**Window cleaning robot: product brief**

**Who it is for**
- Households with large or high windows whose outer panes can't be reached safely.
- The user sets the robot on the glass by hand. It then clings, travels and wipes by itself, on a supply lead and a safety rope.

**Market**
- 60,000 a year. Mid-priced, and cost matters in every choice.

**Use**
- Upright glass, in any heading, framed or frameless.
- Smallest pane 400 x 400 mm.
- Wets the glass itself and carries 35 ml of water.
- Held in one hand. Cloths are washable and changed without tools.
- Infrared remote control, usable from either side of the pane.

**Limits**
- Plan at most 330 x 160 mm.
- At most 105 mm deep from the glass, to pass behind outside shutters.
- At most 1.2 kg without water.
- Works in its own spray, on damp and dusty panes.

**Safety**
- If the mains fails, it stays on the glass for at least 20 minutes.
- A fall caught by the rope pulls with 300 N, at either end of the robot.

**Must fit**
- Our outside adapter: 24 V, 3 A, 72 W.
- The adapter's plug: 5.5 x 2.1 mm barrel with an M8 x 0.75 locking collar.
- The safety rope, 4 mm thick, looped on at either end.

**Making it**
- We run plastics presses and an assembly line. Regional suppliers cover sheet metal, springs, castings, rubber, textiles, turned and sintered parts, extrusions, printing, motors, batteries and electronics.

**Design reasoning**

## Staying on the glass while moving

With water the robot weighs about 1.085 kg, or 10.6 N. It must hold that on wet glass and still slide a cloth over it.

| Choice | Taken | Alternative | Why the alternative loses |
|---|---|---|---|
| Cling | suction | magnets through the pane | a second half must follow on the inside, and thick glazing weakens the pull |
| Travel | two round pads that grip in turn | tracks and a cloth | if 58 N is shared equally at friction 0.5, cloth drag and weight ask 25 N; the tracks hold 14.5 N |
| Air | one fan between the discs | a fan over each disc | that room holds the tank and the main board |
| Disc drive | motor lying flat, worm and spur stage | motor on end, spur gears | can, terminals and shaft need 50 mm; floor to roof is 42 |

One disc grips while its drive swings the body round it. The other spins and wipes, then they change roles. The pads are the feet, so nothing else touches the clean glass.

## How large the pads may be

The pads are 143 mm across on axes 152 mm apart, which leaves 9 mm between them. Their flat faces of 112 mm spread to about 115 mm when pressed. At 2.8 kPa each is held by 2,800 x π/4 x 0.115² = 29 N, both by 58 N.

Pads of 160 mm, the brief's limit, would raise the drag by (160/143)³ = 1.4, from an estimated 0.85 to 1.2 N m. That is beyond the drive's rated 1 N m.

The pads stand 8 mm outside the body, so cloth reaches the frame first.

## Torque: the tight budget

The worst case is a level body with the full tank at its far end. The empty robot's 10.3 N acts about 76 mm from the gripping axis and the water's 0.34 N about 160 mm: 10.3 x 0.076 + 0.34 x 0.16 = 0.84 N m. At 30 degrees from plumb it is half that.

| Axis | Needs | Has |
|---|---|---|
| Wiping disc | 0.7 to 0.85 N m, plus 0.05 for its seal (estimates) | 1 N m rated, 2 peak, 70 rpm |
| Gripping disc, body level | 0.84 N m, plus 0.05 | the same |
| Fan, 20,000 rpm | 0.008 N m (estimate) | 0.015 N m rated |

The cloth itself limits the grip: 0.5 x 29 N x 0.055 m = 0.8 N m. The wiping disc must therefore turn so that its drag helps to lift the body. The wrong way round, the gripping disc would face 1.6 N m and slip.

Each size 385 motor gives 20 mN m at 7,000 rpm. A single-start worm on 30 teeth, then 15 on 50, make 100:1. At an efficiency of 0.6 that is 1.2 N m, rated at 1. The wiping disc's 0.9 leaves a tenth, so its drag and this efficiency, both estimates, have to be measured before release.

The worm slides at about 1.9 m/s, so it is brass on acetal, in grease. A 683 ball bearing takes its thrust both ways; the motor takes none. The 8 mm output shaft runs in two sintered bushes. Two flats turn a steel hub, whose six lobes spread the torque into the plastic. The worm may creep back at rest, so the drivers short the resting motor, which slows it.

## One air path through both pads

Air passes the plush, the discs' windows and the chassis ports into a plenum, then the fan. A rubber lip seals each disc. The motors lie in this filtered air.

The 62 mm impeller has a tip speed of π x 0.062 x 20,000/60 = 65 m/s. At the same speed a 50 mm wheel would give (50/62)² of the pressure, 1.8 kPa, and only 38 N. Exhaust leaves by slots in the shell's flanks and, past the fan motor, by the dome's crown.

## Mains failure and the adapter's 3 A

The fan takes about 25 W on the pane. Four lithium polymer cells hold 14.8 V x 0.65 Ah = 9.6 Wh, and diode and logic add 1 W: 22 minutes. Battery and inlet feed the fan through diodes, so no firmware has to switch over. The discs run from the mains only.

On the adapter the fan takes 1.05 A, the discs are held to 1.8 A together, and atomiser and logic take 0.1 A: 2.95 A.

## Rope, hand and water

A 5 mm stainless pin crosses an eye at each end, with at least 5 mm of room round it. The middles of its two seats are 19 mm apart, so 300 N makes 300 x 19/4 = 1,425 N mm, or 116 MPa.

The dome is the handle. Its neck is 71 mm wide under a 100 mm rim, so fingers hook behind about 14 mm.

The tank lies over the upper drive. A felt wick feeds a piezo mesh disc aimed 15 degrees at the glass, so no pump is needed.

## What each piece is made of

At 60,000 a year, and 120,000 for paired pieces, moulds pay for all the solid plastic pieces.

| Pieces | Material | Process and what it asks |
|---|---|---|
| Chassis, shell | PC-ABS | moulded; 2 mm walls, parted at the seam |
| Dome, plenum cover, fan housing and lid, nozzle, button | ABS | moulded; draft |
| Tank and lid | ABS | moulded, welded; one slide for the spray front |
| Window | PC | moulded, polished |
| Gear case and lid, impeller and shroud | PA6-GF30 | moulded; rotor welded and balanced |
| Drive disc, worm wheel | acetal | moulded; wheel reamed, then hobbed |
| Output gear; pad ring | PA6; PP | moulded; ring hooks strip off the core |
| Drive hubs | stainless steel | sintered; one level |
| Worm | brass C360 | turned, slot milled |
| Output shaft | stainless 420 | turned, milled, hardened, ground |
| Lip seals; atomiser seat, plug, wire seals | NBR; silicone | pressed; no flash on sealing faces |
| Pads and layers; wick | fabric; felt | formed and sewn; die-cut |
| Labels; gaskets, battery pads | PET; foam | die-cut |
| Boards | FR4 | etched; main board lacquered |

Bought: motors, battery, atomiser, bearings, bushes, pins, clips, connectors, sensors and screws.

## Leads that never cross a turning joint

All electrics sit in the body, so there are no slip rings. Motor wires leave the plenum through grooved silicone seals. Only the inlet and upper-board leads reach the shell, with loops that let it stand beside the chassis while they are plugged in.

## Building it and opening it again

1. Build both drives and screw them into the chassis.
2. Fit the plenum cover, battery, fan, main board and tank.
3. Fit socket, window, button, upper board and dome to the shell.
4. Plug in the two shell leads and then the battery. Close with six screws from below.
5. Screw the discs on and snap the pads over them.

Four shell screws lie behind the discs, so discs come off before the battery can be changed. The user only pulls off the pads.

## Against the brief

- **60,000 a year:** the processes suit it, but the hours on presses and line have to be worked out. **Cost:** not costed; that must be done before moulds are ordered.
- **Plan 330 x 160:** met, 295 x 143 mm. **Depth 105:** met by the robot itself, 91 mm. The adapter's plug stands upright on the flat top at 68 mm and has 37 mm for itself and the bend of its lead: to be tested.
- **1.2 kg:** met on an estimate of 1.05 kg for the model below. Doubling the 66 g battery makes about 1.12 kg and leaves 80 g for the flaps.
- **400 mm pane:** met for room; 105 mm remains beyond the robot's length.
- **Upright glass, any heading:** missed with the body plumb, else to be tested. With one disc gripping, weight alone needs friction of 10.6/29 = 0.37. When the body is plumb, the wiping disc's drag of about 0.8 N m also takes the whole grip. An adjustable flap at each disc's ports must throttle the wiping pad as the body nears plumb; how far has to be worked out, as has its fit round the gear case's screw bosses, and it costs plenum room and some wiping.
- **Framed and frameless:** missed at an open edge with the body level, else to be tested. Motor current and a gyro find frames, falling vacuum finds open edges. One fan serves both pads, so a leak at one weakens both. The flap must also shut off a pad that leaves the glass; the other can't hold a level body, 0.84 against 0.8 N m, so open edges must be met near plumb. A pad throttled there hardly shows its leak in the shared plenum, so each needs a vacuum sensor on its own side of the flap.
- **Own spray, 35 ml:** to be tested. About 2,630 mm² x 12.9 mm is 34 ml, plus some 2 ml in the sump, less the wick and the lid's sloped nose: no margin. If it holds less, the tank must grow.
- **20 minutes without mains:** missed when the battery has aged or a pad leaks, else to be tested. It is 22 by calculation with a new battery and sealed pads. Ageing to 80% eats the margin, 22 x 0.8 = 18, and a leak that drives the fan to its full 45 W cuts even a new battery's time to about 12. With 80% left after ageing, 46 W for 20 minutes asks 46/3/(14.8 x 0.8) = 1.3 Ah: a pack of twice the capacity, and about twice the room and weight. The pocket beside the plenum can't hold that, so its place has to be worked out.
- **Adapter and plug:** the socket matches. A sealed pane asks 2.95 of 3 A, which isn't proven, as the fan's 25 W is an estimate: measure it, and lower the discs' 1.8 A if it is more. When a pad leaks, the fan can take 1.9 A. The controller then slows the discs to 1 A together, which makes 1.9 + 1 + 0.1 = 3 A: to be tested.
- **4 mm rope:** met, 5 mm of room. **300 N:** pin met, 116 MPa against a yield of about 200 for 304 stainless; its plastic seats to be tested.
- **One-hand hold, cloths without tools:** laid out for, not yet shown. The hold on a 100 mm rim with 16 mm under it for fingers, and snap forces of about 25 N on and 30 N off, are to be tested with small and large hands. **Washable cloths:** to be tested.
- **Remote from both sides:** to be tested. The glass-side lens is 81 mm from the nearer disc axis, 9.5 mm beyond the pad's reach of 71.5. At 70.7 mm the pad would shade half its view.
- **Spray and dust:** to be tested.

The pads wipe only where they press, to about 57.5 mm from their middles. That leaves a strip of 71.5 - 57.5 = 14 mm unwiped along a frame, and up to 71.5 x √2 - 57.5 = 44 mm from the frame's corner.

## What can still let it slide or drop

The model below has neither the flaps with their sensors nor the larger pack. Both hold up its release, and their weight must first be added to the 1.05 kg and the torque budget, and the flaps' current to the 2.95 A.

design.py (build123d, millimetres) builds the pieces and their assembly, and ends with product, the parts list, where each made piece names the folder of its shop programs. Its other words: bodies: what moves as one, the first standing still; joins: how the copies of a body hold; joints: a tree, each at 0 in the pose drawn; stops: copies that meet at the end of a range; couples: gears, screws, belts and cables; followers: pushed along until they touch; cables: drawn only; order: each copy with the way it comes from, and how far; show: about six seconds of the product at work; stands: false if it is held, hung or bolted down; mounted: what a wall, door or bench holds; yearly: how many are made in a year; spec: the ratings, loads, sizes and flows of such a product; drives: what moves each axis; tools: tool points with their payload. Part 1 of 3:

FILE: design.py
"""Twin-disc window cleaning robot. Pieces are drawn with X along the body, Y across it and Z away from the glass; ON_GLASS stands them upright on the pane."""
from math import acos, atan2, cos, degrees, hypot, pi, radians, sin, sqrt, tan

from build123d import *


# ---- Body
SPAN = 152  # between the disc axes
WALL, SKIN, DRAFT = 2, 1.5, 1  # outer mouldings, inner mouldings, degrees
UNDER, LEDGE, SEAM, CREASE, SHOULDER = 22, 25.5, 35.5, 43, 49.5  # heights above the glass
FLOOR, LIP = UNDER + WALL, SEAM + 2
TOP, TOP_R = 68, 45
ROOF = TOP - WALL
GROOVE_R, RIM_R, BODY_R, SHOULDER_R, INSIDE_R = 59.8, 61.6, 63.2, 61.7, 61
WELL_D, WELL_Y, TOWER_TOP = 7.5, 50, 44  # screw wells
END_WELL_R, END_WELL_ANGLES = 53.5, (-32, 58)  # under the pads
RATING_LABEL, SERIAL_LABEL, BLANK_LABEL, LABEL_T = (30, 79), (32, 9), (50, 10), 0.2
SERIAL_AT, BLANK_AT = (21.5, -53), (0, 54.2)
RECEIVER_AT, RECEIVER_SEAT = (-13, -51), 27.3  # the black lens that takes the remote control through the pane, clear of the pads
EYE_X, EYE_R, EYE_LOW, EYE_HIGH, ROPE_PIN_X, ROPE_PIN, ROPE_BOSS_D = 132.7, 7.5, 29, 43, 133.2, (5, 24), 9.4  # rope eyes
VENT_X, VENT_Y, VENT_PITCH, VENT, VENTS = 20, 53.5, 4, (2, 9), 7  # four banks of exhaust slots
JACK_AT = (-99.5, 23)  # on the flat top, where fingers reach the locking nut of the plug
BUTTON_AT, BUTTON_D, WINDOW_AT, WINDOW, BUZZER_AT = (-97, 0), 11, (-81, 0), (18, 8), (-97, -23)
KEY_HEIGHT, KEY_TRAVEL, KEY_PRESET = 5, 1.3, 0.35  # the button holds the switch a little pressed, which takes up the tolerances
COLLAR_D, DOME_SCREWS = 43, (60, 28)
PILOT, SMALL_PILOT, BOSS_D, SMALL_BOSS_D, CLEAR, SMALL_CLEAR = 2.3, 1.75, 6, 4.8, 3.2, 2.5  # for screws of 2.9 and 2.2

# ---- Dome: rows of height, half length and half width
DOME_RIM, DOME_TOP = 84, 91
NECK_ROWS = [(TOP, 48, 35.5), (72, 49, 36.5), (76, 53, 39.5), (80, 59.5, 44.7), (DOME_RIM, 65.7, 49.7)]
NECK_ROOM = [(TOP + WALL, 46.3, 33.8), (73, 47.5, 35), (77, 51.6, 38.2), (81, 57.5, 42.8), (DOME_RIM, 60.7, 45.1)]
CAP_RIM, CAP_PROFILE = (66, 50), [(65.6, 87.5, 3.5), (40, DOME_TOP, 200), (0, DOME_TOP)]
CAP_MOUTH, CAP_ROOM = (62.7, 47), [(62.6, 86.1, 1), (40, DOME_TOP - WALL, 198), (0, DOME_TOP - WALL)]
STEP_W, STEP_H, TONGUE_T, TONGUE_PLAY, TONGUE_ROOT = 0.9, 0.8, 1, 0.1, 87  # a tongue hangs from the cap's roof into a step of the neck, and centres the weld
CROWN_VENT_R, CROWN_VENT, CROWN_VENTS = 16, (10, 2), 12  # a quarter of the exhaust leaves past the fan motor and cools it

# ---- Discs
PAD_D, PLUSH, PAD_FLAT, PAD_BELLY, PAD_EDGE, PAD_WAIST, HEM_R = 143, 4, 56, 30, 7.2, 8.7, 58
LAYER_T, ELASTIC_D, ELASTIC_Z = 0.5, 2, 13.5
RING_Z, RING_BORE, RING_SEAT, RING_TOP, RING_RIBS, GRIP_TEETH = PLUSH + 3 * LAYER_T, 101, 55.4, 17, 20, 36
FINGERS, FINGER_W, FINGER_T, FINGER_SLIT, FINGER_R, CATCH = 4, 7, 1.2, 2, 55.2, 0.65
DOGS, DISC_DOGS, DOG_W, DOG_H, DOG_POINT = 12, 60, 2.4, 4.1, 1.5  # pointed teeth of the ring and of the disc
DISC_TOP, DISC_RIM, DISC_R, SKIRT_R, HUB_D, HUB_END, SPOKES = 18, 14, 54.95, 54.1, 18.4, 9, 6
LOBES, LOBE_TIP, LOBE_ROOT, LOBE_R, LOBE_L = 6, 7.4, 5.7, 1.4, 6.5  # the steel hub in each disc and output gear
SEAL_R, SEAL_W, SEAL_GRIP, SEAL_LOW, LIP_R, LIP_T, LIP_PRESS = 33.6, 2, 0.75, 19.6, 41, 0.95, 0.7  # the lip is drawn free, into the disc that it presses on
PORT_R, PORT_W, PORTS = 28, 7, [(19, 62), (119, 57), (214, 31)]  # start and sweep

# ---- Disc drive, about its disc axis
SPUR_MODULE, PINION_TEETH, GEAR_TEETH, SHIFT, BACKLASH, ROOT_R = 0.8, 15, 50, 0.3, 0.1, 0.3
WORM_MODULE, WHEEL_TEETH, WORM_PITCH_D, LEAD, HELIX, WHEEL_BACKLASH = 0.8, 30, 5, 2.55, 9.2, 0.1
WHEEL_PITCH_D = WORM_MODULE * WHEEL_TEETH / cos(radians(HELIX))
WORM_D = WORM_PITCH_D + 2 * WORM_MODULE
MOTOR_X, MOTOR_Y, MOTOR_Z = -3, -37.4, 38.5
MOTOR_D, MOTOR_L, MOTOR_TABS, MOTOR_BOSS, MOTOR_HOLES, MOTOR_SHAFT, MOTOR_SHAFT_L = 27.7, 37.8, 5, 10, 16, 2.3, 7  # size 385
CROSS_PIN, CROSS_PIN_Z = (1, 5), 4
IDLER_Y = MOTOR_Y + (WORM_PITCH_D + WHEEL_PITCH_D) / 2 + 0.05
IDLER_X = sqrt((SPUR_MODULE * (PINION_TEETH + GEAR_TEETH) / 2 + 0.03) ** 2 - IDLER_Y ** 2)
IDLER_ANGLE = degrees(atan2(IDLER_Y, IDLER_X))
GEAR_Z, FACE, PINION_Z, WHEEL_FACE, WHEEL_BORE = 27, 8, 27.6, 6.1, 3.1
WORM_X, WORM_HUB_D, WORM_HUB_L, WORM_START, WORM_END, WORM_L, WORM_BORE, WORM_BORE_L, WORM_SLOT = -0.5, 5, 7, 9.4, 19.5, 27.2, 2.35, 5.2, (1.1, 2.7)
NECK_D, COLLAR_R, JOURNAL_D, WORM_CLIP_D, WORM_CLIP_T = 2.9, 2.1, 3, 1.9, 0.5
BEARING, BEARING_X, SEAT_LIP, SEAT_W = (3, 7, 3), 22, 1.25, 10.4  # 683
SHAFT_D, SHAFT_TOP_D, FLATS, SHAFT_END, SHAFT_TOP, CLIP_Z, CLIP_D, CLIP_T = 7.97, 4.97, 5.5, 10.7, 43.5, 41.3, 4, 0.7
CASE_R, WHEEL_ROOM, CASE_WALL, CASE_TOP, LID_TOP, HOOD_TOP, LOW_BUSH_Z, TOP_BUSH_Z = 22, 13.7, 1.6, 35.5, 37.3, 45.8, 20.5, 38.5
CASE_BOSS_D, DOWEL, DOWEL_Z = 16, (3, 22), 22.5
CASE = [(0, 0, CASE_R), (-3, -24.1, -2), (1, -46.8, 2), (4, -46.8, 2), (22.7, -40.8, 2), (IDLER_X, IDLER_Y, WHEEL_ROOM)]
HOOD = [(1, -27, 2), *CASE[2:]]
MOTOR_WALL, MOTOR_SEAT = (2, 25.6), MOTOR_BOSS + 0.1
MOUNT_R, MOUNT_ANGLES, LID_SCREW_R, LID_SCREW_ANGLES, LOBE_SCREW = 28, (0, 100, 195), 25.6, (50, 150), (29.8, -26.5)

# ---- Plenum
GASKET_W, GASKET_T, FOOT, DUCT_TOP, DECK_TOP, HUMP_R, HUMP_X = 4, 2, FLOOR + 1.4, 34.5, 48.5, 14.8, (29, 75)
HALF_COVER_SCREWS = [(21, -49.1), (114, -9), (98, 31.5), (38, 31.5)]
HALF_DUCT = [(11.5, -41, -5), (*HALF_COVER_SCREWS[0], 4.5), (82.5, -47.6, 6), (99, -41, 6), (*HALF_COVER_SCREWS[1], 4.5), (*HALF_COVER_SCREWS[2], 4.5)]
DECK = [(0, 0, 33), (-2, -47.6, 5), (6.5, -47.6, 5), (23, -41, 5), (*LOBE_SCREW, 4.2)]
SEAL_AT, SEAL_HOLE, SEAL_PITCH, MOTOR_WIRE = (21.5, -37.5), 8, 6.6, 1.4  # the plug of a disc motor passes this hole
BARB_AT, BARB_TOP = (-49, -31.5), 40.5

# ---- Fan
VOLUTE_R, VOLUTE_SHIFT, FAN_FLOOR, FAN_TOP, INLET_D, FAN_SCREWS, FAN_PEG = 37.5, 4.5, 36.5, 51.5, 27.2, (94, 20), (24, 28)
IMPELLER_D, EYE_D, EYE_Z, SHROUD_LOW, SHROUD_HIGH, BACKPLATE, IMPELLER_T, VANES = 62, 24.2, 34, 39.3, 42.5, 49, 1.2, 7
VANE_SEAT, BALANCE_R = 0.35, 27
FAN_FACE, FAN_MOTOR_D, FAN_MOTOR_L, FAN_SPIGOT, FAN_PCD = 56.5, 36, 26, 12, 24
FAN_JOURNAL, FAN_SHAFT, FAN_FLAT, FAN_HUB, FAN_SHAFT_END = 5, 4, 3.6, (45.5, 52.5), 40

# ---- Tank of 35 ml, about the upper disc axis with X toward the nozzle
NOZZLE_ANGLE, TANK_WALL, TANK_SEAM, TANK_TOP, TANK_FRONT = 29, 1.8, 52, 65, 49.6
TANK_SCREWS = [(22, -19.1), (-6.6, 29.4)]
TANK = [(-20.9, -2.7, 7), (2.7, -15.8, 7), (*TANK_SCREWS[0], -4.2), (TANK_FRONT - 4, -9.5, 4), (TANK_FRONT - 4, 9.5, 4), (16, 16, 18), (-13.9, 10, 7)]
SUMP, SUMP_LOW = [(42.8, -8.5, 3), (TANK_FRONT - 3, -8.5, 3), (TANK_FRONT - 3, 8.5, 3), (42.8, 8.5, 3)], 28.5
ATOMISER_D, ATOMISER_T, SEAT_D, SEAT_L, NOZZLE_SCREWS, SPOUT_D, SPOUT_DROP = 16, 0.6, 19, 6, 25.4, 12, 2
SEAT_BORE, NOZZLE_T, HEAD_ROOM, WICK_PRESS = 12.4, 3, 4.6, 0.6  # seat and nozzle hold the atomiser by its rim only
MESH_Z, MESH_TILT, FREE_Z, FREE_TILT = 3.1, 15, 3.85, 18  # the mist is aimed at the glass; the wedge of silicone under the mesh is squeezed by 20%
FILLER_AT, FILLER_D, TETHER, BREATHER_AT, WICK_T, SEAT_KEY = (8, 8), 8, 18, (33, -3), 4, 3

# ---- Electrics
BATTERY, BATTERY_AT, BATTERY_PAD, SWELLING = (74, 14.5, 25), (51, 49.4, FLOOR + 1.1), (58, 8, 1.5), 1.7
BOARD_Z, BOARD_T, PANEL_Z, PANEL_T = 51.5, 1.6, 59.5, 1.2
BOARD = [(-45, -38, 2), (-45, -27, 2), (-49, -17, -3), (-54, 23, 2), (-82, 23, 2), (-86, 21, -2), (-111, 16, 3), (-111, -8, 3), (-96, -42, 3), (-62, -42, 3)]
BOARD_SCREWS, PANEL_SCREWS = [(-65, 14), (-65, -27), (-103, -10)], [(-101, -13), (-78, 13.8)]
PANEL = [(-75, -15, 2), (-75, 15, 2), (-102.5, 15, 2), (-102.5, -15, 2)]
PH_PITCH, PH_X, PH_MATED = 2, -57, 8  # JST PH
PH_ROW = {"lower motor": (14.6, 2), "battery": (4.6, 5), "atomiser": (-5.4, 2), "fan": (-16.4, 6), "upper motor": (-27.4, 2), "receiver": (-35.4, 3)}  # y and pins
XH_PITCH, XH_AT, SH_AT = 2.5, (-107, 9), (-91, 12)  # backs of the JST XH supply socket and of the JST SH sockets between the boards

ON_GLASS = Location(Plane((0, 0, (SPAN + PAD_D) / 2), x_dir=(0, 0, 1), z_dir=(0, 1, 0)))
ENDS = [Pos(SPAN / 2, 0), Rot(0, 0, 180) * Pos(SPAN / 2, 0)]  # upper and lower disc axis
TANK_PLACE = ENDS[0] * Rot(0, 0, NOZZLE_ANGLE)
BASE = (Align.CENTER, Align.CENTER, Align.MIN)
CUT = Mode.SUBTRACT


def polar(r, angle):
    return r * cos(radians(angle)), r * sin(radians(angle))


def both_ends(points):
    """The points and their twins at the other end of the body."""
    return [*points, *((-x, -y, *rest) for x, y, *rest in points)]


def grid(size):
    return [(i * size[0] / 2, j * size[1] / 2) for i in (1, -1) for j in (1, -1)]


def seen_from(place, point):
    return tuple((place * Pos(*point)).position)[:len(point)]


SHELL_SCREWS = both_ends([(0, WELL_Y), *(seen_from(ENDS[0], polar(END_WELL_R, a)) for a in END_WELL_ANGLES)])
COVER_SCREWS, DUCT = both_ends(HALF_COVER_SCREWS), both_ends(HALF_DUCT)
MOUNTS = [polar(MOUNT_R, a) for a in MOUNT_ANGLES]
LID_SCREWS = [*(polar(LID_SCREW_R, a) for a in LID_SCREW_ANGLES), LOBE_SCREW]
FILLER_PLACE = TANK_PLACE * Pos(*FILLER_AT, TOP)
EYE = [(EYE_X, 0, EYE_R), (EYE_X + 20, 0, EYE_R)]


# ---- Sketches and bodies that the pieces share
def outline(rounds, grow=0):
    """A face whose edge runs taut round the circles (x, y, radius), anticlockwise; a negative radius is an inside corner."""
    rounds = [(x, y, r + grow) for x, y, r in rounds]
    pairs = list(zip(rounds, rounds[1:] + rounds[:1]))
    normals = [atan2(b[1] - a[1], b[0] - a[0]) - acos((a[2] - b[2]) / hypot(b[0] - a[0], b[1] - a[1])) for a, b in pairs]
    on = lambda c, angle: (c[0] + c[2] * cos(angle), c[1] + c[2] * sin(angle))
    with BuildSketch() as sketch:
        with BuildLine():
            for k, (a, b) in enumerate(pairs):
                sweep = (normals[k] - normals[k - 1]) % (2 * pi) - 2 * pi * (a[2] < 0)
                ThreePointArc(on(a, normals[k - 1]), on(a, normals[k] - sweep / 2), on(a, normals[k]))
                Line(on(a, normals[k]), on(b, normals[k]))
        make_face()
    return sketch.sketch


def oblong_rounds(length, width, r, x=0, y=0):
    return [(x + i * (length / 2 - r), y + j * (width / 2 - r), r) for i, j in ((1, -1), (1, 1), (-1, 1), (-1, -1))]


def prism(rounds, z0, z1, grow=0, draft=DRAFT):
    """An outline at z0, drawn to z1 and narrowing by the draft."""
    with BuildPart() as part:
        for z, size in ((z0, grow), (z1, grow - abs(z1 - z0) * tan(radians(draft)))):
            with BuildSketch(Plane.XY.offset(z)):
                add(outline(rounds, size))
        loft(ruled=True)
    return part.part


def section(*corners):
    """A face through the corners (a, b), or (a, b, radius) where one is rounded."""
    with BuildSketch() as sketch:
        with BuildLine():
            Polyline(*(c[:2] for c in corners), close=True)
        make_face()
        for a, b, radius in (c for c in corners if len(c) == 3):
            fillet(sketch.vertices().sort_by_distance((a, b, 0))[0], radius)
    return sketch.sketch


def turned(*corners, arc=360):
    """A section (radius, height) revolved about Z."""
    with BuildPart() as part:
        with BuildSketch(Plane.XZ):
            add(section(*corners))
        revolve(axis=Axis.Z, revolution_arc=arc)
    return part.part


def peg(d, z0, z1, draft=DRAFT):
    """Diameter d at z0, narrowing toward z1 by the draft."""
    return turned((0, z0), (d / 2, z0), (d / 2 - abs(z1 - z0) * tan(radians(draft)), z1), (0, z1))


def rod(d, z0, z1):
    return peg(d, z0, z1, 0)


def stadium(*corners):
    """A section (radius, height) run round both disc axes."""
    end = turned(*corners, arc=180)
    with BuildPart() as part:
        with BuildSketch(Plane.YZ):
            add(section(*corners))
            mirror(about=Plane.YZ)
        extrude(amount=SPAN / 2, both=True)
        with Locations(*ENDS):
            add(end, rotation=(0, 0, -90))
    return part.part


def rib(a, b, t, z0, z1):
    return prism([(*a, t / 2), (*b, t / 2)], z0, z1, draft=DRAFT / 2)


def curved_rib(points, t, z0, z1):
    """A rib on the arc through three points."""
    with BuildPart() as part:
        for z, width in ((z0, t), (z1, t - abs(z1 - z0) * tan(radians(1.6 * DRAFT)))):
            with BuildSketch(Plane.XY.offset(z)):
                SlotArc(Edge.make_three_point_arc(*points), width)
        loft(ruled=True)
    return part.part


def oval_body(rows, grow=0):
    with BuildPart() as part:
        for z, a, b in rows:
            with BuildSketch(Plane.XY.offset(z)):
                Ellipse(a + grow, b + grow)
        loft()
    return part.part


def oval_plate(row, z0, z1, grow):
    with BuildPart() as part:
        with BuildSketch(Plane.XY.offset(z0)):
            Ellipse(row[1] + grow, row[2] + grow)
        extrude(amount=z1 - z0)
    return part.part


def teeth(module, count, shift=0, backlash=BACKLASH, root_r=0):
    """Involute teeth of 20 degrees, one of them on X."""
    pitch, pressure = module * count / 2, radians(20)
    base, root, tip = pitch * cos(pressure), pitch + module * (shift - 1.25), pitch + module * (shift + 1)
    involute = lambda angle: tan(angle) - angle
    half = lambda r: degrees((module * (pi / 2 + 2 * shift * tan(pressure)) - backlash) / (2 * pitch) + involute(pressure) - involute(acos(min(base / r, 1))))
    flank = [root + (tip - root) * k / 4 for k in range(5)]
    with BuildSketch() as sketch:
        with BuildLine():
            for middle in (360 * k / count for k in range(count)):
                Spline(*(polar(r, middle - half(r)) for r in flank))
                RadiusArc(polar(tip, middle - half(tip)), polar(tip, middle + half(tip)), -tip)
                Spline(*(polar(r, middle + half(r)) for r in flank))
                RadiusArc(polar(root, middle + half(root)), polar(root, middle + 360 / count - half(root)), -root)
        make_face()
        if root_r:
            fillet([corner for corner in sketch.vertices() if hypot(corner.X, corner.Y) < flank[1]], root_r)
    return sketch.sketch


def flatted_bore(z0, z1):
    """The seat for the output shaft's two flats, with its lead-in at z1."""
    lead = 0.4 if z1 > z0 else -0.4
    with BuildPart() as bore:
        with BuildSketch(Plane.XY.offset(z0)):
            Circle(SHAFT_D / 2 + 0.03)
            Rectangle(FLATS + 0.06, 2 * SHAFT_D, mode=Mode.INTERSECT)
        extrude(amount=z1 - z0 - lead)
        for z, more in ((z1 - lead, 0), (z1, 0.3)):
            with BuildSketch(Plane.XY.offset(z)):
                Circle(SHAFT_D / 2 + 0.03 + more)
                Rectangle(FLATS + 0.06 + 2 * more, 2 * SHAFT_D, mode=Mode.INTERSECT)
        loft(ruled=True)
    return bore.part


def lobed(z0, z1, grow=0):
    """The outside of a drive hub."""
    tips = [(*polar(LOBE_TIP - LOBE_R, 360 * k / LOBES), LOBE_R) for k in range(LOBES)]
    roots = [(*polar(LOBE_ROOT + LOBE_R, 360 * (k + 0.5) / LOBES), -LOBE_R) for k in range(LOBES)]
    return prism([corner for pair in zip(tips, roots) for corner in pair], z0, z1, grow, 0)


def hub_seat(mouth, end):
    """A drive hub is pressed into this, 0.04 tight; it has a lead-in at its mouth."""
    lead = 0.5 if end > mouth else -0.5
    with BuildPart() as seat:
        add(lobed(mouth, end, -0.02))
        add(turned((0, mouth), (LOBE_TIP + 0.3, mouth), (LOBE_TIP - 0.2, mouth + lead), (0, mouth + lead)))
    return seat.part


def pilot_hole(d, mouth, end):
    """A hole with a lead-in at its mouth; a deep one has draft, and its size halfway down."""
    lead, depth = 0.4 if end > mouth else -0.4, abs(end - mouth)
    taper = depth / 2 * tan(radians(0.6)) if depth > 7 else 0
    return turned((0, mouth), (d / 2 + 0.3, mouth), (d / 2 + taper, mouth + lead), (d / 2 - taper, end), (0, end))


def flat_ring(outside, inside, thickness):
    with BuildPart() as ring:
        with BuildSketch():
            Circle(outside / 2)
            Circle(inside / 2, mode=CUT)
        extrude(amount=thickness)
    return ring.part


# ---- Chassis, shell and dome
def chassis_room():
    """The inside of the chassis, to the middle of its walls."""
    return stadium((0, UNDER + 1), (RIM_R - 1.3, UNDER + 1), (RIM_R - 0.9, LEDGE + 0.8), (INSIDE_R + 0.5, LEDGE + 2), (INSIDE_R + 0.6, TOP), (0, TOP))


def shell_room():
    """The inside of the shell, to the middle of its walls."""
    return stadium((0, FLOOR), (BODY_R - 0.4, FLOOR), (BODY_R - 0.6, SEAM + 3), (BODY_R - 1.1, CREASE), (SHOULDER_R - 1, SHOULDER - 0.5), (TOP_R - 0.4, TOP - 1, 13), (0, TOP - 1))


def spout_hole():
    return TANK_PLACE * Pos(INSIDE_R - 3, 0, SEAM - SPOUT_DROP) * Rot(0, 90, 0) * rod(SPOUT_D + 0.6, 0, 9)


def spout_notch():
    """The hole for the spout, opened upward so that the tank drops in."""
    r = SPOUT_D / 2 + 0.3
    with BuildPart() as notch:
        with BuildSketch(Plane.YZ.offset(INSIDE_R - 3)):
            add(outline([(0, SEAM - SPOUT_DROP, r), (0, LIP, r + 0.1)]))
        extrude(amount=9)
    return TANK_PLACE * notch.part


def label_outline(size, grow=0):
    with BuildSketch() as sketch:
        RectangleRounded(size[0] + 2 * grow, size[1] + 2 * grow, (3 if size is RATING_LABEL else 1.5) + grow)
        if size is BLANK_LABEL:
            with Locations((0, WELL_Y - BLANK_AT[1])):
                Circle(WELL_D / 2 + 0.7 - grow, mode=CUT)
    return sketch.sketch


def make_chassis():
    eye_pocket = prism(EYE, FLOOR, LIP + 1, draft=-DRAFT)
    bx, by, _ = BATTERY_AT
    with BuildPart() as inside:
        with Locations((0, 0, 0), Rot(0, 0, 180)):  # rope eyes
            add(prism(EYE, UNDER, SEAM, 2.1))
            add(eye_pocket, mode=CUT)
            with Locations((ROPE_PIN_X, 0)):
                add(peg(ROPE_BOSS_D, UNDER, EYE_LOW))
        add(chassis_room(), mode=Mode.INTERSECT)
    with BuildPart() as chassis:
        add(stadium((0, UNDER), (GROOVE_R, UNDER), (GROOVE_R + 0.05, UNDER + 0.5), (GROOVE_R + 0.6, UNDER + 0.5), (GROOVE_R + 0.65, UNDER), (RIM_R, UNDER, 0.6),
                    (RIM_R + 0.1, LEDGE), (BODY_R - 0.3, LEDGE, 0.4), (BODY_R, SEAM), (INSIDE_R + 1, SEAM), (INSIDE_R + 0.95, LIP), (INSIDE_R, LIP),
                    (INSIDE_R - 0.2, LEDGE + 2), (INSIDE_R - 2, FLOOR), (0, FLOOR)))
        with Locations((0, 0, 0), Rot(0, 0, 180)):
            add(eye_pocket & Pos(0, 0, EYE_LOW) * Box(400, 40, 20, align=BASE, mode=Mode.PRIVATE), mode=CUT)
        add(inside.part)
        add(prism(DUCT, UNDER + 1, FLOOR + 3.5, -0.2) - prism(DUCT, UNDER, FLOOR + 4, -1.5, -DRAFT))  # locates the gasket and the plenum cover
        with Locations(*SHELL_SCREWS):
            add(peg(WELL_D + 2 * SKIN, UNDER + 1, TOWER_TOP, 0.6))
            add(peg(WELL_D, UNDER, TOWER_TOP - WALL, 0.6), mode=CUT)
            add(rod(CLEAR, UNDER, TOWER_TOP), mode=CUT)
        with Locations(*COVER_SCREWS):
            add(peg(BOSS_D + 1.6, FLOOR, FLOOR + 3.5))  # joins the rim
            add(peg(BOSS_D, FLOOR, DUCT_TOP - SKIN))
            add(pilot_hole(PILOT, DUCT_TOP - SKIN, FLOOR), mode=CUT)
        with Locations(*ENDS):
            with Locations(*MOUNTS):
                add(peg(BOSS_D, FLOOR, CASE_TOP - 1.8))
                add(pilot_hole(PILOT, CASE_TOP - 1.8, FLOOR), mode=CUT)
            add(pilot_hole(CASE_BOSS_D + 0.3, FLOOR, UNDER), mode=CUT)  # the gear case's two pilots
            with Locations((IDLER_X, IDLER_Y)):
                add(pilot_hole(BOSS_D + 0.3, FLOOR, UNDER), mode=CUT)
            add(turned((SEAL_R - 1.4, UNDER), (SEAL_R, UNDER), (SEAL_R, SEAL_LOW + 0.4), (SEAL_R - 0.4, SEAL_LOW), (SEAL_R - 1.3, SEAL_LOW)))  # the lip seal is stretched 2% over this
        with BuildSketch(Plane.XY.offset(UNDER)):  # air ports
            with Locations(*ENDS):
                for start, sweep in PORTS:
                    SlotArc(Edge.make_circle(PORT_R, start_angle=start, end_angle=start + sweep), PORT_W)
        extrude(amount=WALL, mode=CUT)
        for x in (bx - BATTERY[0] / 2 - 1.7, bx + BATTERY[0] / 2 + 1.7):  # battery pocket, with room for the pack to swell
            add(rib((x, by - 6), (x, by + 4), 1.4, FLOOR, FLOOR + 10))
        for y in (by - (BATTERY[1] + SWELLING) / 2 - 0.6, by + (BATTERY[1] + SWELLING) / 2 + 0.6):
            add(rib((bx - 29, y), (bx + 22, y), 1.2, FLOOR, FLOOR + 6))
        with Locations(RECEIVER_AT):
            add(peg(8, FLOOR, RECEIVER_SEAT))
            add(rod(5.1, UNDER, RECEIVER_SEAT), mode=CUT)
        with Locations(*both_ends([(ROPE_PIN_X, 0)])):
            add(pilot_hole(ROPE_PIN[0] + 0.1, EYE_LOW, FLOOR), mode=CUT)  # the shell shuts the pin in
        add(spout_notch(), mode=CUT)
        with BuildSketch(Plane.XY.offset(UNDER)):  # label recesses
            for size, at in ((RATING_LABEL, (0, 0)), (SERIAL_LABEL, SERIAL_AT), (BLANK_LABEL, BLANK_AT)):
                with Locations(at):
                    add(label_outline(size, 0.2))
        extrude(amount=LABEL_T, mode=CUT)
    return chassis.part


def make_shell():
    eye_pocket = prism(EYE, SEAM - 1, TOP, 0.25)
    bx, by, bz = BATTERY_AT
    squeezed_pad = bz - FLOOR
    with BuildPart() as inside:
        with Locations((0, 0, 0), Rot(0, 0, 180)):  # rope eyes
            add(prism(EYE, SEAM, TOP, 1.8, -DRAFT / 2))
            add(eye_pocket, mode=CUT)
            with Locations((ROPE_PIN_X, 0)):
                add(peg(ROPE_BOSS_D, EYE_HIGH, TOP, -DRAFT))
        with Locations(*SHELL_SCREWS):
            add(peg(BOSS_D, TOWER_TOP, TOP, -DRAFT / 2))
        with Locations(*PANEL_SCREWS):
            add(peg(SMALL_BOSS_D, PANEL_Z + PANEL_T, TOP, -DRAFT))
        for x in (bx - 10, bx + 5, bx + 20):  # hold the battery down
            add(rib((x, by - 4), (x, by + 2), 1.3, TOP, bz + BATTERY[2] + squeezed_pad))
        add(shell_room(), mode=Mode.INTERSECT)
    with BuildPart() as shell:
        add(stadium((0, TOP), (TOP_R, TOP, 14), (SHOULDER_R, SHOULDER, 2.5), (BODY_R - 0.1, CREASE), (BODY_R + 0.1, SEAM), (INSIDE_R + 0.25, SEAM),
                    (INSIDE_R + 0.1, CREASE), (SHOULDER_R - 1.9, SHOULDER - 0.9), (TOP_R - 0.9, ROOF, 12), (0, ROOF)))
        with Locations((0, 0, 0), Rot(0, 0, 180)):
            add(eye_pocket & Box(400, 40, EYE_HIGH, align=BASE, mode=Mode.PRIVATE), mode=CUT)
        add(inside.part)
        add(stadium((INSIDE_R - 0.2, SEAM), (INSIDE_R + 1.2, SEAM), (INSIDE_R + 1.15, LIP + 0.2), (INSIDE_R - 0.15, LIP + 0.2)), mode=CUT)  # rebate for the chassis's lip
        add(peg(COLLAR_D, TOP, TOP + 2.5))  # centres the dome
        add(peg(COLLAR_D - 3.4, TOP + 2.5, ROOF, -DRAFT), mode=CUT)
        for x, y in SHELL_SCREWS:  # cored up to the flank
            with Locations((x, y)):
                add(pilot_hole(PILOT, TOWER_TOP, TOWER_TOP + (10 if x else 13.5)), mode=CUT)
        with Locations(*PANEL_SCREWS):
            add(pilot_hole(SMALL_PILOT, PANEL_Z + PANEL_T, ROOF + 0.6), mode=CUT)
        with Locations(*both_ends([(ROPE_PIN_X, 0)])):
            add(pilot_hole(ROPE_PIN[0] + 0.1, EYE_HIGH, FLOOR + ROPE_PIN[1] + 0.3), mode=CUT)
        add(spout_hole(), mode=CUT)
        with Locations(*((i * VENT_X, j * VENT_Y) for i in (1, -1) for j in (1, -1))):
            with GridLocations(VENT_PITCH, 0, VENTS, 1):
                add(vent_slot(), mode=CUT)
        with BuildSketch(Plane.XY.offset(ROOF)):
            with GridLocations(*DOME_SCREWS, 2, 2):
                Circle(CLEAR / 2)
            with Locations(BUTTON_AT):
                Circle(BUTTON_D / 2 + 0.2)
            with Locations(JACK_AT):
                Circle(4.1)
            with Locations(BUZZER_AT):  # sound holes
                Circle(1)
                with PolarLocations(4, 6):
                    Circle(1)
            with Locations(WINDOW_AT):
                SlotOverall(WINDOW[0] + 0.2, WINDOW[1] + 0.2, rotation=90)
            with Locations(seen_from(FILLER_PLACE, (0, 0))):
                Circle(FILLER_D / 2 + TANK_WALL + 0.3)
            with Locations(seen_from(FILLER_PLACE, (TETHER, 0))):
                Circle(1.5)
        extrude(amount=WALL, mode=CUT)
    return shell.part


def vent_slot():
    run = (VENT[1] - VENT[0]) / 2
    return prism([(0, -run, VENT[0] / 2), (0, run, VENT[0] / 2)], SHOULDER + 0.5, TOP, -0.1, -DRAFT)


def make_dome_neck():
    with BuildPart() as neck:
        add(oval_body(NECK_ROWS))
        add(oval_body(NECK_ROOM), mode=CUT)
        add(oval_plate(NECK_ROOM[-1], DOME_RIM - STEP_H, DOME_RIM, STEP_W), mode=CUT)  # step for the cap's tongue
        with GridLocations(*DOME_SCREWS, 2, 2):
            add(peg(BOSS_D + 0.3, TOP + 1, TOP + 10))
            add(pilot_hole(PILOT, TOP, TOP + 8.5), mode=CUT)
        add(pilot_hole(COLLAR_D + 0.3, TOP, TOP + WALL), mode=CUT)
    return neck.part


def oval_dome(rim, profile):
    """A profile along the body, revolved and narrowed to the rim's half width."""
    with BuildPart() as dome:
        add(turned((0, DOME_RIM), (rim[0], DOME_RIM), *profile))
        scale(by=(1, rim[1] / rim[0], 1))
    return dome.part


def make_dome_cap():
    _, a, b = NECK_ROOM[-1]
    tip, outside = DOME_RIM - STEP_H + TONGUE_PLAY, STEP_W - TONGUE_PLAY
    lean = (TONGUE_ROOT - tip) * tan(radians(DRAFT))
    with BuildPart() as tongue:
        add(oval_body([(tip, a, b), (TONGUE_ROOT, a + lean, b + lean)], outside))
        add(oval_body([(tip, a, b), (TONGUE_ROOT, a - lean, b - lean)], outside - TONGUE_T), mode=CUT)
    with BuildPart() as cap:
        add(oval_dome(CAP_RIM, CAP_PROFILE))
        add(oval_dome(CAP_MOUTH, CAP_ROOM), mode=CUT)
        add(tongue.part)
        with BuildSketch(Plane.XY.offset(DOME_RIM)):
            with PolarLocations(CROWN_VENT_R, CROWN_VENTS, start_angle=180 / CROWN_VENTS):
                SlotOverall(*CROWN_VENT)
        extrude(amount=DOME_TOP - DOME_RIM, mode=CUT)
    return cap.part


def label(size):
    with BuildPart() as sheet:
        with BuildSketch():
            add(label_outline(size))
        extrude(amount=LABEL_T)
    return sheet.part


def make_rating_label():
    return label(RATING_LABEL)


def make_serial_label():
    return label(SERIAL_LABEL)


def make_blank_label():
    return label(BLANK_LABEL)


def make_button():
    """It lies flush with the shell, so that a hand that brushes past doesn't press it."""
    r, stem, crown = BUTTON_D / 2, PANEL_Z + PANEL_T + KEY_HEIGHT - KEY_PRESET, TOP
    with BuildPart() as button:
        add(turned((0, stem), (1.2, stem), (1.25, crown - 1.6), (r - 1.2, crown - 1.6), (r - 1.1, ROOF - 1.3), (r + 1.5, ROOF - 1.3), (r + 1.5, ROOF), (r, ROOF), (r - 0.05, crown, 0.6), (0, crown)))
    return button.part


def make_window():
    run = (WINDOW[0] - WINDOW[1]) / 2
    rounds = [(0, -run, WINDOW[1] / 2), (0, run, WINDOW[1] / 2)]
    with BuildPart() as window:
        add(prism(rounds, ROOF - 1.1, ROOF, 1.5))
        add(prism(rounds, ROOF, TOP))
        add(prism(rounds, ROOF - 1.1, TOP - 1.4, -1.2), mode=CUT)
    return window.part


# ---- Discs
def cushion(inset):
    """The pad's body of revolution, inset from the pile's tips."""
    edge_r = PAD_D / 2 - PAD_EDGE
    blend = degrees(acos((PAD_BELLY - PAD_WAIST) / (PAD_BELLY - PAD_EDGE)))
    flat = edge_r - (PAD_BELLY - PAD_EDGE) * sin(radians(blend))
    top = PAD_WAIST + PAD_EDGE - inset
    with BuildPart() as body:
        with BuildSketch(Plane.XZ):
            with BuildLine():
                face = Line((0, inset), (flat, inset))
                belly = JernArc(face @ 1, (1, 0), PAD_BELLY - inset, blend)
                edge = JernArc(belly @ 1, belly % 1, PAD_EDGE - inset, 180 - blend)
                Polyline(edge @ 1, (0, top), (0, inset))
            make_face()
        revolve(axis=Axis.Z)
    return body.part


def hem_opening():
    low, roll = PAD_WAIST + PAD_EDGE - PLUSH, PLUSH + 0.2
    return turned((0, PAD_WAIST), (HEM_R + roll + 0.5, PAD_WAIST), (HEM_R + roll + 0.5, low), (HEM_R, low, roll), (HEM_R, UNDER), (0, UNDER))


def make_pad():
    with BuildPart() as pad:
        add(cushion(0))
        add(cushion(PLUSH), mode=CUT)
        add(hem_opening(), mode=CUT)
    return pad.part


def make_hem_elastic():
    with BuildPart() as cord:
        Torus(RING_SEAT + FINGER_T + ELASTIC_D / 2, ELASTIC_D / 2)
    return cord.part


def make_pad_layer():
    with BuildPart() as layer:
        Cylinder(PAD_FLAT, LAYER_T, align=BASE)
    return layer.part


def dog(r0, r1, root, tip):
    """A tooth on X: a point that turns the ring into line, and straight flanks that carry the torque."""
    half, shoulder = DOG_W / 2, tip - DOG_POINT if tip > root else tip + DOG_POINT
    with BuildPart() as tooth:
        with BuildSketch(Plane.YZ.offset(r0)):
            add(section((-half - 0.04, root), (half + 0.04, root), (half, shoulder), (0, tip, 0.3), (-half, shoulder)))
        extrude(amount=r1 - r0)
        add(prism(oblong_rounds(r1 - r0, 2 * DOG_W, 0.3, (r0 + r1) / 2), root, tip, -0.02), mode=Mode.INTERSECT)
    return tooth.part


def make_pad_ring():
    """Its sole presses the plush on the glass, and the suction presses the disc's skirt on its ledge, which seals.
    The pointed teeth fall into line before four fingers snap over the disc's rim: 25 N on, 30 N off, less if it is peeled."""
    tip, ledge, sole, hook, back = PAD_D / 2 - PLUSH, RING_Z + WALL, PLUSH - 0.1, DISC_R - CATCH, RING_SEAT + FINGER_T
    finger = turned((FINGER_R - 0.1, ledge - 0.5), (back + 0.1, ledge - 0.5), (back - 0.15, RING_TOP), (FINGER_R + 0.2, RING_TOP), (hook, DISC_RIM + 0.7), (hook, DISC_RIM + 0.35),
                    (FINGER_R, DISC_RIM - 0.3), arc=degrees(FINGER_W / FINGER_R))
    with BuildPart() as ring:
        add(turned((RING_BORE / 2, RING_Z), (PAD_FLAT + 0.2, RING_Z), (PAD_FLAT + 0.3, sole), (tip + 0.1, sole), (tip + 0.1, PAD_WAIST), (tip - 0.6, PAD_WAIST + 1.8), (tip - 2.1, PAD_WAIST + 1.8),
                   (tip - 2.3, ledge, 1), (back + 0.3, sole + WALL), (back + 0.2, ledge), (back, ELASTIC_Z), (back - 0.05, RING_TOP - 1), (RING_SEAT + 0.5, RING_TOP - 1), (RING_SEAT + 0.05, RING_TOP - 2),
                   (RING_SEAT - 0.1, ledge), (RING_BORE / 2, ledge)))
        add(rod(PAD_D, sole - 1, PAD_WAIST) - cushion(sole), mode=CUT)
        with PolarLocations(FINGER_R, FINGERS):
            add(prism(oblong_rounds(5, FINGER_W + 2 * FINGER_SLIT, 0.5), ledge, RING_TOP, draft=-DRAFT), mode=CUT)
        with PolarLocations(0, FINGERS, start_angle=-degrees(FINGER_W / FINGER_R) / 2):
            add(finger)
        with PolarLocations(0, RING_RIBS, start_angle=180 / RING_RIBS):
            add(rib((RING_SEAT + 1.2, 0), (tip - 1.8, 0), 1.2, RING_Z + 0.4, PAD_WAIST + 1.5) & cushion(sole + 1))
        with PolarLocations(0, GRIP_TEETH):  # bite into the back of the plush and carry the torque
            add(rib((PAD_FLAT + 3.5, 0), (PAD_FLAT + 7, 0), 1.2, RING_Z, sole - 0.3))
        with PolarLocations(0, DOGS, start_angle=180 / DISC_DOGS):
            add(dog(RING_BORE / 2 + 0.2, SKIRT_R - SKIN - 0.6, ledge - 0.5, ledge + DOG_H))
    return ring.part


def disc_room():
    """The underside of the drive disc, to the middle of its walls."""
    ledge, middle = RING_Z + WALL, DISC_TOP - WALL / 2
    return turned((0, ledge), (SKIRT_R - 0.7, ledge), (SKIRT_R - 0.7, DISC_RIM - 0.8), (DISC_R - 2.4, DISC_RIM - 0.4), (46.7, middle), (0, middle))


def make_drive_disc():
    """Its skirt passes the ring's fingers freely; a ramp spreads them over the last 3 mm."""
    ledge, plate, inside = RING_Z + WALL, DISC_TOP - WALL, SKIRT_R - SKIN
    spoke = rib((HUB_D / 2 - 0.5, 0), (inside - 1, 0), 1.6, DISC_TOP, HUB_END + 1) & disc_room()
    with BuildPart() as disc:
        add(turned((0, DISC_TOP), (47, DISC_TOP, 3), (DISC_R - 2, DISC_RIM), (DISC_R - 0.02, DISC_RIM, 0.2), (DISC_R, DISC_RIM - 0.6), (SKIRT_R + 0.08, DISC_RIM - 2.5), (SKIRT_R, ledge), (inside, ledge),
                   (inside - 0.08, DISC_RIM - 1.8), (DISC_R - 2.8, DISC_RIM - 1.8), (46.4, plate), (HUB_D / 2 + 0.1, plate), (HUB_D / 2, HUB_END + 0.5), (HUB_D / 2 - 0.5, HUB_END), (0, HUB_END)))
        with BuildSketch(Plane.XY.offset(plate)) as windows:
            Circle(SEAL_R - 2.6)
            Circle(HUB_D / 2 + 4, mode=CUT)
            with PolarLocations(0, SPOKES // 2, angular_range=180):
                Rectangle(2 * SEAL_R, 6, mode=CUT)
            fillet(windows.vertices(), 2)
        extrude(amount=WALL, mode=CUT)
        with PolarLocations(0, SPOKES):
            add(spoke)
        with PolarLocations(0, DISC_DOGS):
            add(dog(RING_BORE / 2, inside + 0.3, DISC_RIM - 0.3, ledge + 0.1))
        add(hub_seat(DISC_TOP, DISC_TOP - LOBE_L), mode=CUT)
        add(rod(SHAFT_D + 0.3, SHAFT_END, DISC_TOP - LOBE_L), mode=CUT)
        add(rod(3.4, HUB_END, SHAFT_END), mode=CUT)
    return disc.part


def make_drive_hub():
    """The shaft's flats bear on steel, and six lobes pass the torque to the plastic, at 5 MPa when a disc is blocked."""
    with BuildPart() as hub:
        add(lobed(0, LOBE_L))
        add(flatted_bore(LOBE_L, 0), mode=CUT)
    return hub.part


def make_lip_seal():
    """The outside air presses the lip on the disc. With its own spring that makes 2 N, and 0.05 N m of drag."""
    bore, back, tip = SEAL_R - SEAL_GRIP, SEAL_R + SEAL_W, DISC_TOP - LIP_PRESS
    with BuildPart() as seal:
        add(turned((bore, UNDER), (back - 0.1, UNDER), (back, SEAL_LOW + LIP_T + 0.2, 0.5), (LIP_R, tip + LIP_T), (LIP_R - 0.3, tip), (back - 0.4, SEAL_LOW + 0.2, 0.5), (bore, SEAL_LOW + 0.2)))
    return seal.part


# ---- Disc drive
def motor_wall(grow=0):
    t, w = MOTOR_WALL
    with BuildPart() as wall:
        with BuildSketch(Plane.YZ.offset(MOTOR_X - grow)):
            with Locations((MOTOR_Y, 0)):
                add(section((-w / 2 - grow, FLOOR), (w / 2 + grow, FLOOR), (w / 2 - 0.3 + grow, HOOD_TOP + 0.2 + 3 * grow), (-w / 2 + 0.3 - grow, HOOD_TOP + 0.2 + 3 * grow)))
        extrude(amount=t + 0.1 + 2 * grow)
        split(bisect_by=Plane((MOTOR_X + t + grow, 0, MOTOR_Z), z_dir=(1, 0, tan(radians(0.6)))), keep=Keep.BOTTOM)
    return wall.part


def bearing_block(low, grow=0, reach=0):
    """The worm's bearing drops into this from above, and is held both ways."""
    length = BEARING[2] + 2 * SEAT_LIP + reach
    return prism(oblong_rounds(length, SEAT_W, 0.3, BEARING_X - SEAT_LIP + length / 2, MOTOR_Y), MOTOR_Z + BEARING[1] / 2 - 0.1 + grow, low, grow, -0.6)


def cradle(d, x0, x1):
    """A half round about the worm's axis, open upward."""
    with BuildPart() as notch:
        with BuildSketch(Plane.YZ.offset(x0)):
            add(outline([(MOTOR_Y, MOTOR_Z, d / 2), (MOTOR_Y, HOOD_TOP, d / 2 + 0.15)]))
        extrude(amount=x1 - x0)
    return notch.part


def under_block(grow=0):
    """The pocket that cores the bearing's block from below."""
    return prism(oblong_rounds(BEARING[2] + 3, SEAT_W - 2.6, 0.5, BEARING_X + BEARING[2] / 2 + 1.7, MOTOR_Y), CASE_TOP - 2.1 + grow, FLOOR, grow, -0.6)


def ear(at, r, z0, z1, reach):
    """A lug that runs from a screw toward the origin."""
    inner = [v * (1 - reach / hypot(*at)) for v in at]
    return prism([(*at, r), (*inner, r + 0.5)], z0, z1)


def make_gear_case():
    floor = FLOOR + 1.8
    along_motor = Pos(0, MOTOR_Y, MOTOR_Z) * Rot(0, 90, 0)
    wheel_room = Pos(IDLER_X, IDLER_Y) * peg(2 * WHEEL_ROOM - 0.2, HOOD_TOP, FLOOR, 0.6)
    with BuildPart() as case:
        add(prism(CASE, CASE_TOP, FLOOR, CASE_WALL))
        for at in MOUNTS:
            add(ear(at, 3.3, CASE_TOP, CASE_TOP - 1.8, 6))
        with Locations(*LID_SCREWS):
            add(peg(SMALL_BOSS_D + 0.2, CASE_TOP, FLOOR))
        add(prism(CASE, CASE_TOP, floor), mode=CUT)
        add(motor_wall())
        add((bearing_block(FLOOR) - wheel_room) & (prism(CASE, CASE_TOP, FLOOR, 0.8) + prism(CASE, CASE_TOP, HOOD_TOP, CASE_WALL)))
        add(under_block(), mode=CUT)
        add(cradle(BEARING[1] + 0.02, BEARING_X, BEARING_X + BEARING[2] + 0.05), mode=CUT)
        add(cradle(BEARING[1] - 1.3, BEARING_X - 2, BEARING_X + BEARING[2] + 2), mode=CUT)
        add(peg(CASE_BOSS_D, FLOOR, LOW_BUSH_Z))  # pilots in the chassis
        add(peg(CASE_BOSS_D, floor, GEAR_Z - 0.5))
        add(pilot_hole(11.92, LOW_BUSH_Z, GEAR_Z), mode=CUT)  # each bush is tight in its seat, and shut in at its flange
        with Locations((IDLER_X, IDLER_Y)):
            add(peg(BOSS_D, FLOOR, DOWEL_Z - 1.2))
            add(peg(BOSS_D, floor, PINION_Z - 0.1))
            add(pilot_hole(DOWEL[0] - 0.03, PINION_Z - 0.1, DOWEL_Z), mode=CUT)
        with Locations(*MOUNTS):
            add(rod(CLEAR, CASE_TOP - 1.8, CASE_TOP), mode=CUT)
        with Locations(*LID_SCREWS):
            add(pilot_hole(SMALL_PILOT + 0.1, CASE_TOP, floor), mode=CUT)
        with Locations(along_motor):
            add(pilot_hole(MOTOR_SEAT, MOTOR_X, MOTOR_X + 2.3), mode=CUT)
            with GridLocations(0, MOTOR_HOLES, 1, 2):
                add(rod(2.8, MOTOR_X, MOTOR_X + 2.3), mode=CUT)
    return case.part


def motor_notch():
    """Where the lid lets the motor's wall through."""
    square_end = prism(oblong_rounds(3, 3, 0.2, MOTOR_X + MOTOR_WALL[0], MOTOR_Y + MOTOR_WALL[1] / 2 - 1.6), CASE_TOP, HOOD_TOP - CASE_WALL)
    return motor_wall(0.15) + square_end


def make_gear_lid():
    with BuildPart() as lid:
        add(prism(CASE, CASE_TOP, LID_TOP, CASE_WALL))
        for at in LID_SCREWS:
            add(ear(at, SMALL_BOSS_D / 2 + 0.1, CASE_TOP, LID_TOP, 3))
        add(prism(HOOD, CASE_TOP + 1, HOOD_TOP, CASE_WALL - 0.1))
        add(prism(HOOD, CASE_TOP, HOOD_TOP - CASE_WALL, 0.05), mode=CUT)
        add(turned((CASE_R - 1, CASE_TOP), (CASE_R - 0.1, CASE_TOP), (CASE_R - 0.2, CASE_TOP - 0.8), (CASE_R - 0.95, CASE_TOP - 0.8), arc=215), rotation=(0, 0, 10))  # locating lip, clear outside the gear's teeth
        add(motor_notch(), mode=CUT)
        add(bearing_block(CASE_TOP, 0.2, 3), mode=CUT)
        add(rib((BEARING_X + 0.9, MOTOR_Y), (BEARING_X + BEARING[2], MOTOR_Y), 1.5, HOOD_TOP - 1, MOTOR_Z + BEARING[1] / 2 + 0.02))  # keeps the worm's bearing in its cradle
        add(peg(13, LID_TOP, TOP_BUSH_Z))
        add(pilot_hole(8.94, TOP_BUSH_Z, CASE_TOP), mode=CUT)
        with Locations((IDLER_X, IDLER_Y)):
            add(peg(BOSS_D, HOOD_TOP - 1, PINION_Z + FACE + WHEEL_FACE + 0.2))
            add(pilot_hole(DOWEL[0] + 0.05, PINION_Z + FACE + WHEEL_FACE + 0.2, DOWEL_Z + DOWEL[1] + 0.2), mode=CUT)
        with Locations(*LID_SCREWS):
            add(rod(SMALL_CLEAR, CASE_TOP, LID_TOP), mode=CUT)
    return lid.part

def make_output_gear():
    top = GEAR_Z + FACE
    with BuildPart() as gear:
        with BuildSketch(Plane.XY.offset(GEAR_Z)):
            add(teeth(SPUR_MODULE, GEAR_TEETH, -SHIFT, root_r=ROOT_R))
        extrude(amount=FACE)
        for face, web in ((top, top - 2.8), (GEAR_Z, GEAR_Z + 2.8)):
            add(turned((HUB_D / 2, face), (16.5, face), (16.4, web), (HUB_D / 2 + 0.1, web)), mode=CUT)
        with PolarLocations(0, 6):
            for face in (top - 0.5, GEAR_Z + 0.5):
                add(rib((HUB_D / 2 - 0.4, 0), (17, 0), 1.6, GEAR_Z + FACE / 2, face))
        add(peg(14, top, top + 0.3))
        add(hub_seat(GEAR_Z, GEAR_Z + LOBE_L), mode=CUT)
        add(rod(SHAFT_D + 0.3, GEAR_Z + LOBE_L, top + 0.3), mode=CUT)
    return gear.part


def wheel_blank():
    """Pinion and wheel as moulded, before the bore is reamed and the wheel is hobbed."""
    low = PINION_Z + FACE
    with BuildPart() as blank:
        with BuildSketch(Plane.XY.offset(PINION_Z)):
            add(teeth(SPUR_MODULE, PINION_TEETH, SHIFT, root_r=ROOT_R))
        extrude(amount=FACE)
        add(peg(WHEEL_PITCH_D + 2 * WORM_MODULE + 0.04, low, low + WHEEL_FACE, 0.6))
        add(turned((3.6, low + WHEEL_FACE), (9, low + WHEEL_FACE), (8.9, low + 2.6), (3.7, low + 2.6)), mode=CUT)
        add(pilot_hole(DOWEL[0] - 0.3, PINION_Z, low + WHEEL_FACE), mode=CUT)
        add(turned((0, PINION_Z), (WHEEL_BORE / 2 + 0.3, PINION_Z), (0, PINION_Z + WHEEL_BORE / 2 + 0.3)), mode=CUT)
    return blank.part


def make_worm_wheel():
    low = PINION_Z + FACE
    twist = degrees(WHEEL_FACE * tan(radians(HELIX)) / (WHEEL_PITCH_D / 2))
    with BuildPart() as wheel:
        add(wheel_blank())
        add(rod(WHEEL_BORE, PINION_Z, low + WHEEL_FACE), mode=CUT)
        with BuildSketch(Plane.XY.offset(low), mode=Mode.PRIVATE) as gaps:
            Circle(WHEEL_PITCH_D)
            add(teeth(WORM_MODULE / cos(radians(HELIX)), WHEEL_TEETH, backlash=WHEEL_BACKLASH), rotation=-twist / 2, mode=CUT)
        add(Solid.extrude_linear_with_rotation(gaps.sketch.face(), (0, 0, low), (0, 0, WHEEL_FACE), twist), mode=CUT)
    return wheel.part


WORM_ROOT = WORM_PITCH_D - 2.5 * WORM_MODULE
WORM_GAP = LEAD / 2 - 2.5 * WORM_MODULE * tan(radians(20))  # width of the thread's root
WORM_RUN_IN = WORM_HUB_L + 1  # the groove's middle, on X
WORM_SHOULDER = BEARING_X - WORM_X
WORM_CLIP_Z = WORM_SHOULDER + BEARING[2]


def make_worm():
    """Its bearing takes the thrust both ways, between the collar and an E-clip. The hub slides on the motor's shaft and is driven by the cross pin, so no thrust reaches the motor."""
    flare = WORM_GAP / 2 + (WORM_D / 2 + 0.1 - WORM_ROOT / 2) * tan(radians(20))
    hub, journal, groove_end = WORM_HUB_D / 2, JOURNAL_D / 2 - 0.005, WORM_CLIP_Z + WORM_CLIP_T + 0.05
    with BuildPart() as groove:
        with BuildSketch(Plane.XZ):
            add(section((WORM_ROOT / 2, -WORM_GAP / 2), (WORM_D / 2 + 0.1, -flare), (WORM_D / 2 + 0.1, flare), (WORM_ROOT / 2, WORM_GAP / 2)))
        sweep(path=Edge.make_helix(LEAD, LEAD, WORM_PITCH_D / 2), is_frenet=True)
    with BuildPart() as worm:
        add(turned((WORM_BORE / 2 + 0.3, 0), (hub - 0.3, 0), (hub, 0.3), (hub, WORM_HUB_L), (NECK_D / 2, WORM_HUB_L), (NECK_D / 2, WORM_START), (WORM_D / 2, WORM_START), (WORM_D / 2, WORM_END),
                   (COLLAR_R, WORM_END), (COLLAR_R, WORM_SHOULDER), (journal, WORM_SHOULDER), (journal, WORM_CLIP_Z), (WORM_CLIP_D / 2, WORM_CLIP_Z), (WORM_CLIP_D / 2, groove_end),
                   (journal, groove_end), (journal, WORM_L - 0.3), (journal - 0.3, WORM_L), (0, WORM_L), (0, WORM_BORE_L + 1.2), (1.1, WORM_BORE_L + 0.55),
                   (1.1, WORM_BORE_L), (WORM_BORE / 2, WORM_BORE_L), (WORM_BORE / 2, 0.3)))
        for k in range(6):
            add(Pos(0, 0, WORM_RUN_IN + k * LEAD) * groove.part, mode=CUT)
        Box(WORM_HUB_D + 1, *WORM_SLOT, align=BASE, mode=CUT)
    return worm.part


SHAFT_STEP, SHAFT_SHOULDER, SHAFT_THREAD = GEAR_Z + FACE, DISC_TOP + 0.1, 8


def make_output_shaft():
    r, small, groove = SHAFT_D / 2, SHAFT_TOP_D / 2, CLIP_T + 0.05
    with BuildPart() as shaft:
        add(turned((1.8, SHAFT_END), (r - 0.4, SHAFT_END), (r, SHAFT_END + 0.4), (r, SHAFT_STEP - 0.4), (r - 0.4, SHAFT_STEP), (small, SHAFT_STEP), (small, CLIP_Z),
                   (CLIP_D / 2, CLIP_Z), (CLIP_D / 2, CLIP_Z + groove), (small, CLIP_Z + groove), (small, SHAFT_TOP - 0.4), (small - 0.4, SHAFT_TOP), (0, SHAFT_TOP),
                   (0, SHAFT_END + SHAFT_THREAD + 2.75), (1.25, SHAFT_END + SHAFT_THREAD + 2), (1.25, SHAFT_END + SHAFT_THREAD), (1.5, SHAFT_END + SHAFT_THREAD), (1.5, SHAFT_END + 0.3)))
        for z0, z1 in ((SHAFT_END, SHAFT_SHOULDER), (GEAR_Z, SHAFT_STEP)):
            with BuildSketch(Plane.XY.offset(z0)):
                with GridLocations(FLATS + 2, 0, 2, 1):
                    Rectangle(2, SHAFT_D)
            extrude(amount=z1 - z0, mode=CUT)
    return shaft.part


# ---- Plenum and fan
def hump(grow):
    """The barrel over a disc motor."""
    x0, x1 = HUMP_X
    lean = (MOTOR_Z - FLOOR) * tan(radians(DRAFT))
    with BuildPart() as barrel:
        with BuildSketch(Plane.YZ.offset(x0 - 5)):
            add(outline([(MOTOR_Y, MOTOR_Z, HUMP_R), (MOTOR_Y, FLOOR, HUMP_R + lean)], grow))
        extrude(amount=x1 - x0 + 10)
        add(prism(oblong_rounds(x1 - x0, 2 * HUMP_R + 4, 6, (x0 + x1) / 2, MOTOR_Y), DUCT_TOP - SKIN - 0.5 + grow / 2, TOP, grow), mode=Mode.INTERSECT)
    return barrel.part


def plenum_body(grow):
    """The room under the plenum cover, grown by so much."""
    with BuildPart() as body:
        add(prism(DUCT, FOOT, DUCT_TOP - SKIN + grow, grow))
        with Locations(*ENDS):
            add(prism(DECK, DUCT_TOP - SKIN - 0.4 + grow / 2, DECK_TOP - SKIN + grow, grow))
        with Locations((0, 0, 0), Rot(0, 0, 180)):
            add(hump(grow))
    return body.part


def deck_posts():
    """Where the fan, the tank and the main board are screwed to the decks: place, boss, pilot, top and bottom of the hole."""
    fan = [(at, BOSS_D, PILOT, FAN_TOP, FAN_TOP - 8.3) for at in grid(FAN_SCREWS)]
    tank = [(seen_from(TANK_PLACE, at), BOSS_D, PILOT, TANK_SEAM - SKIN, TANK_SEAM - 10.3) for at in TANK_SCREWS]
    return fan + tank + [(at, SMALL_BOSS_D, SMALL_PILOT, BOARD_Z, BOARD_Z - 5.7) for at in BOARD_SCREWS]


def make_plenum_cover():
    with BuildPart() as cover:
        add(plenum_body(SKIN))
        add(prism(DUCT, FOOT, FOOT + SKIN, GASKET_W))
        add(plenum_body(0), mode=CUT)
        for at, boss, pilot, top, end in deck_posts():
            with Locations(at):
                add(peg(boss, DECK_TOP - 0.5, top))
                add(peg(boss, DECK_TOP - 1, end - 1.2))
                add(pilot_hole(pilot, top, end), mode=CUT)
        with Locations(*both_ends([FAN_PEG])):  # clock the fan housing
            add(turned((0, DUCT_TOP - 0.5), (1.3, DUCT_TOP - 0.5), (1.25, FAN_FLOOR + SKIN - 0.4), (0.9, FAN_FLOOR + SKIN), (0, FAN_FLOOR + SKIN)))
        with Locations(BARB_AT):  # nipple for the pressure tube
            add(turned((0, DUCT_TOP - 0.5), (1.7, DUCT_TOP - 0.5), (1.6, BARB_TOP - 0.6), (1.3, BARB_TOP), (0, BARB_TOP)))
            add(rod(1.2, DUCT_TOP - SKIN, BARB_TOP), mode=CUT)
        with BuildSketch(Plane.XY.offset(DUCT_TOP - SKIN)):
            Circle(INLET_D / 2 + SKIN + 0.2)
            with Locations(*COVER_SCREWS):
                Circle(CLEAR / 2)
            with Locations(*both_ends([SEAL_AT])):
                Circle(SEAL_HOLE / 2)
        extrude(amount=SKIN, mode=CUT)
    return cover.part


def make_plenum_gasket():
    with BuildPart() as gasket:
        with BuildSketch():
            add(outline(DUCT, GASKET_W))
            add(outline(DUCT), mode=CUT)
        extrude(amount=GASKET_T)
    return gasket.part


def make_wire_seal():
    """The wires of a finished lead snap into its two grooves from the side. It goes in from outside, and the suction holds its head down."""
    r = SEAL_HOLE / 2
    with BuildPart() as seal:
        add(turned((0, 1.5), (r + 1.2, 1.5), (r + 1.2, 0), (r + 0.45, 0), (r + 0.45, -SKIN - 0.6), (r - 0.3, -SKIN - 1.8), (0, -SKIN - 1.8)))
        with BuildSketch(Plane.XY.offset(1.5)):
            with PolarLocations(SEAL_PITCH / 2, 2, start_angle=90):
                Circle((MOTOR_WIRE - 0.1) / 2)
                Rectangle(r, MOTOR_WIRE - 0.4, align=(Align.MIN, Align.CENTER))
        extrude(amount=-SKIN - 3.3, mode=CUT)
    return seal.part


def volute_plate(grow, z0, z1):
    """Two half discs, shifted against each other."""
    half = turned((0, z0), (VOLUTE_R + grow, z0), (VOLUTE_R + grow, z1), (0, z1), arc=180)
    with BuildPart() as plate:
        with Locations(*(Rot(0, 0, turn) * Pos(0, VOLUTE_SHIFT) for turn in (0, 180))):
            add(half, rotation=(0, 0, -90))
    return plate.part
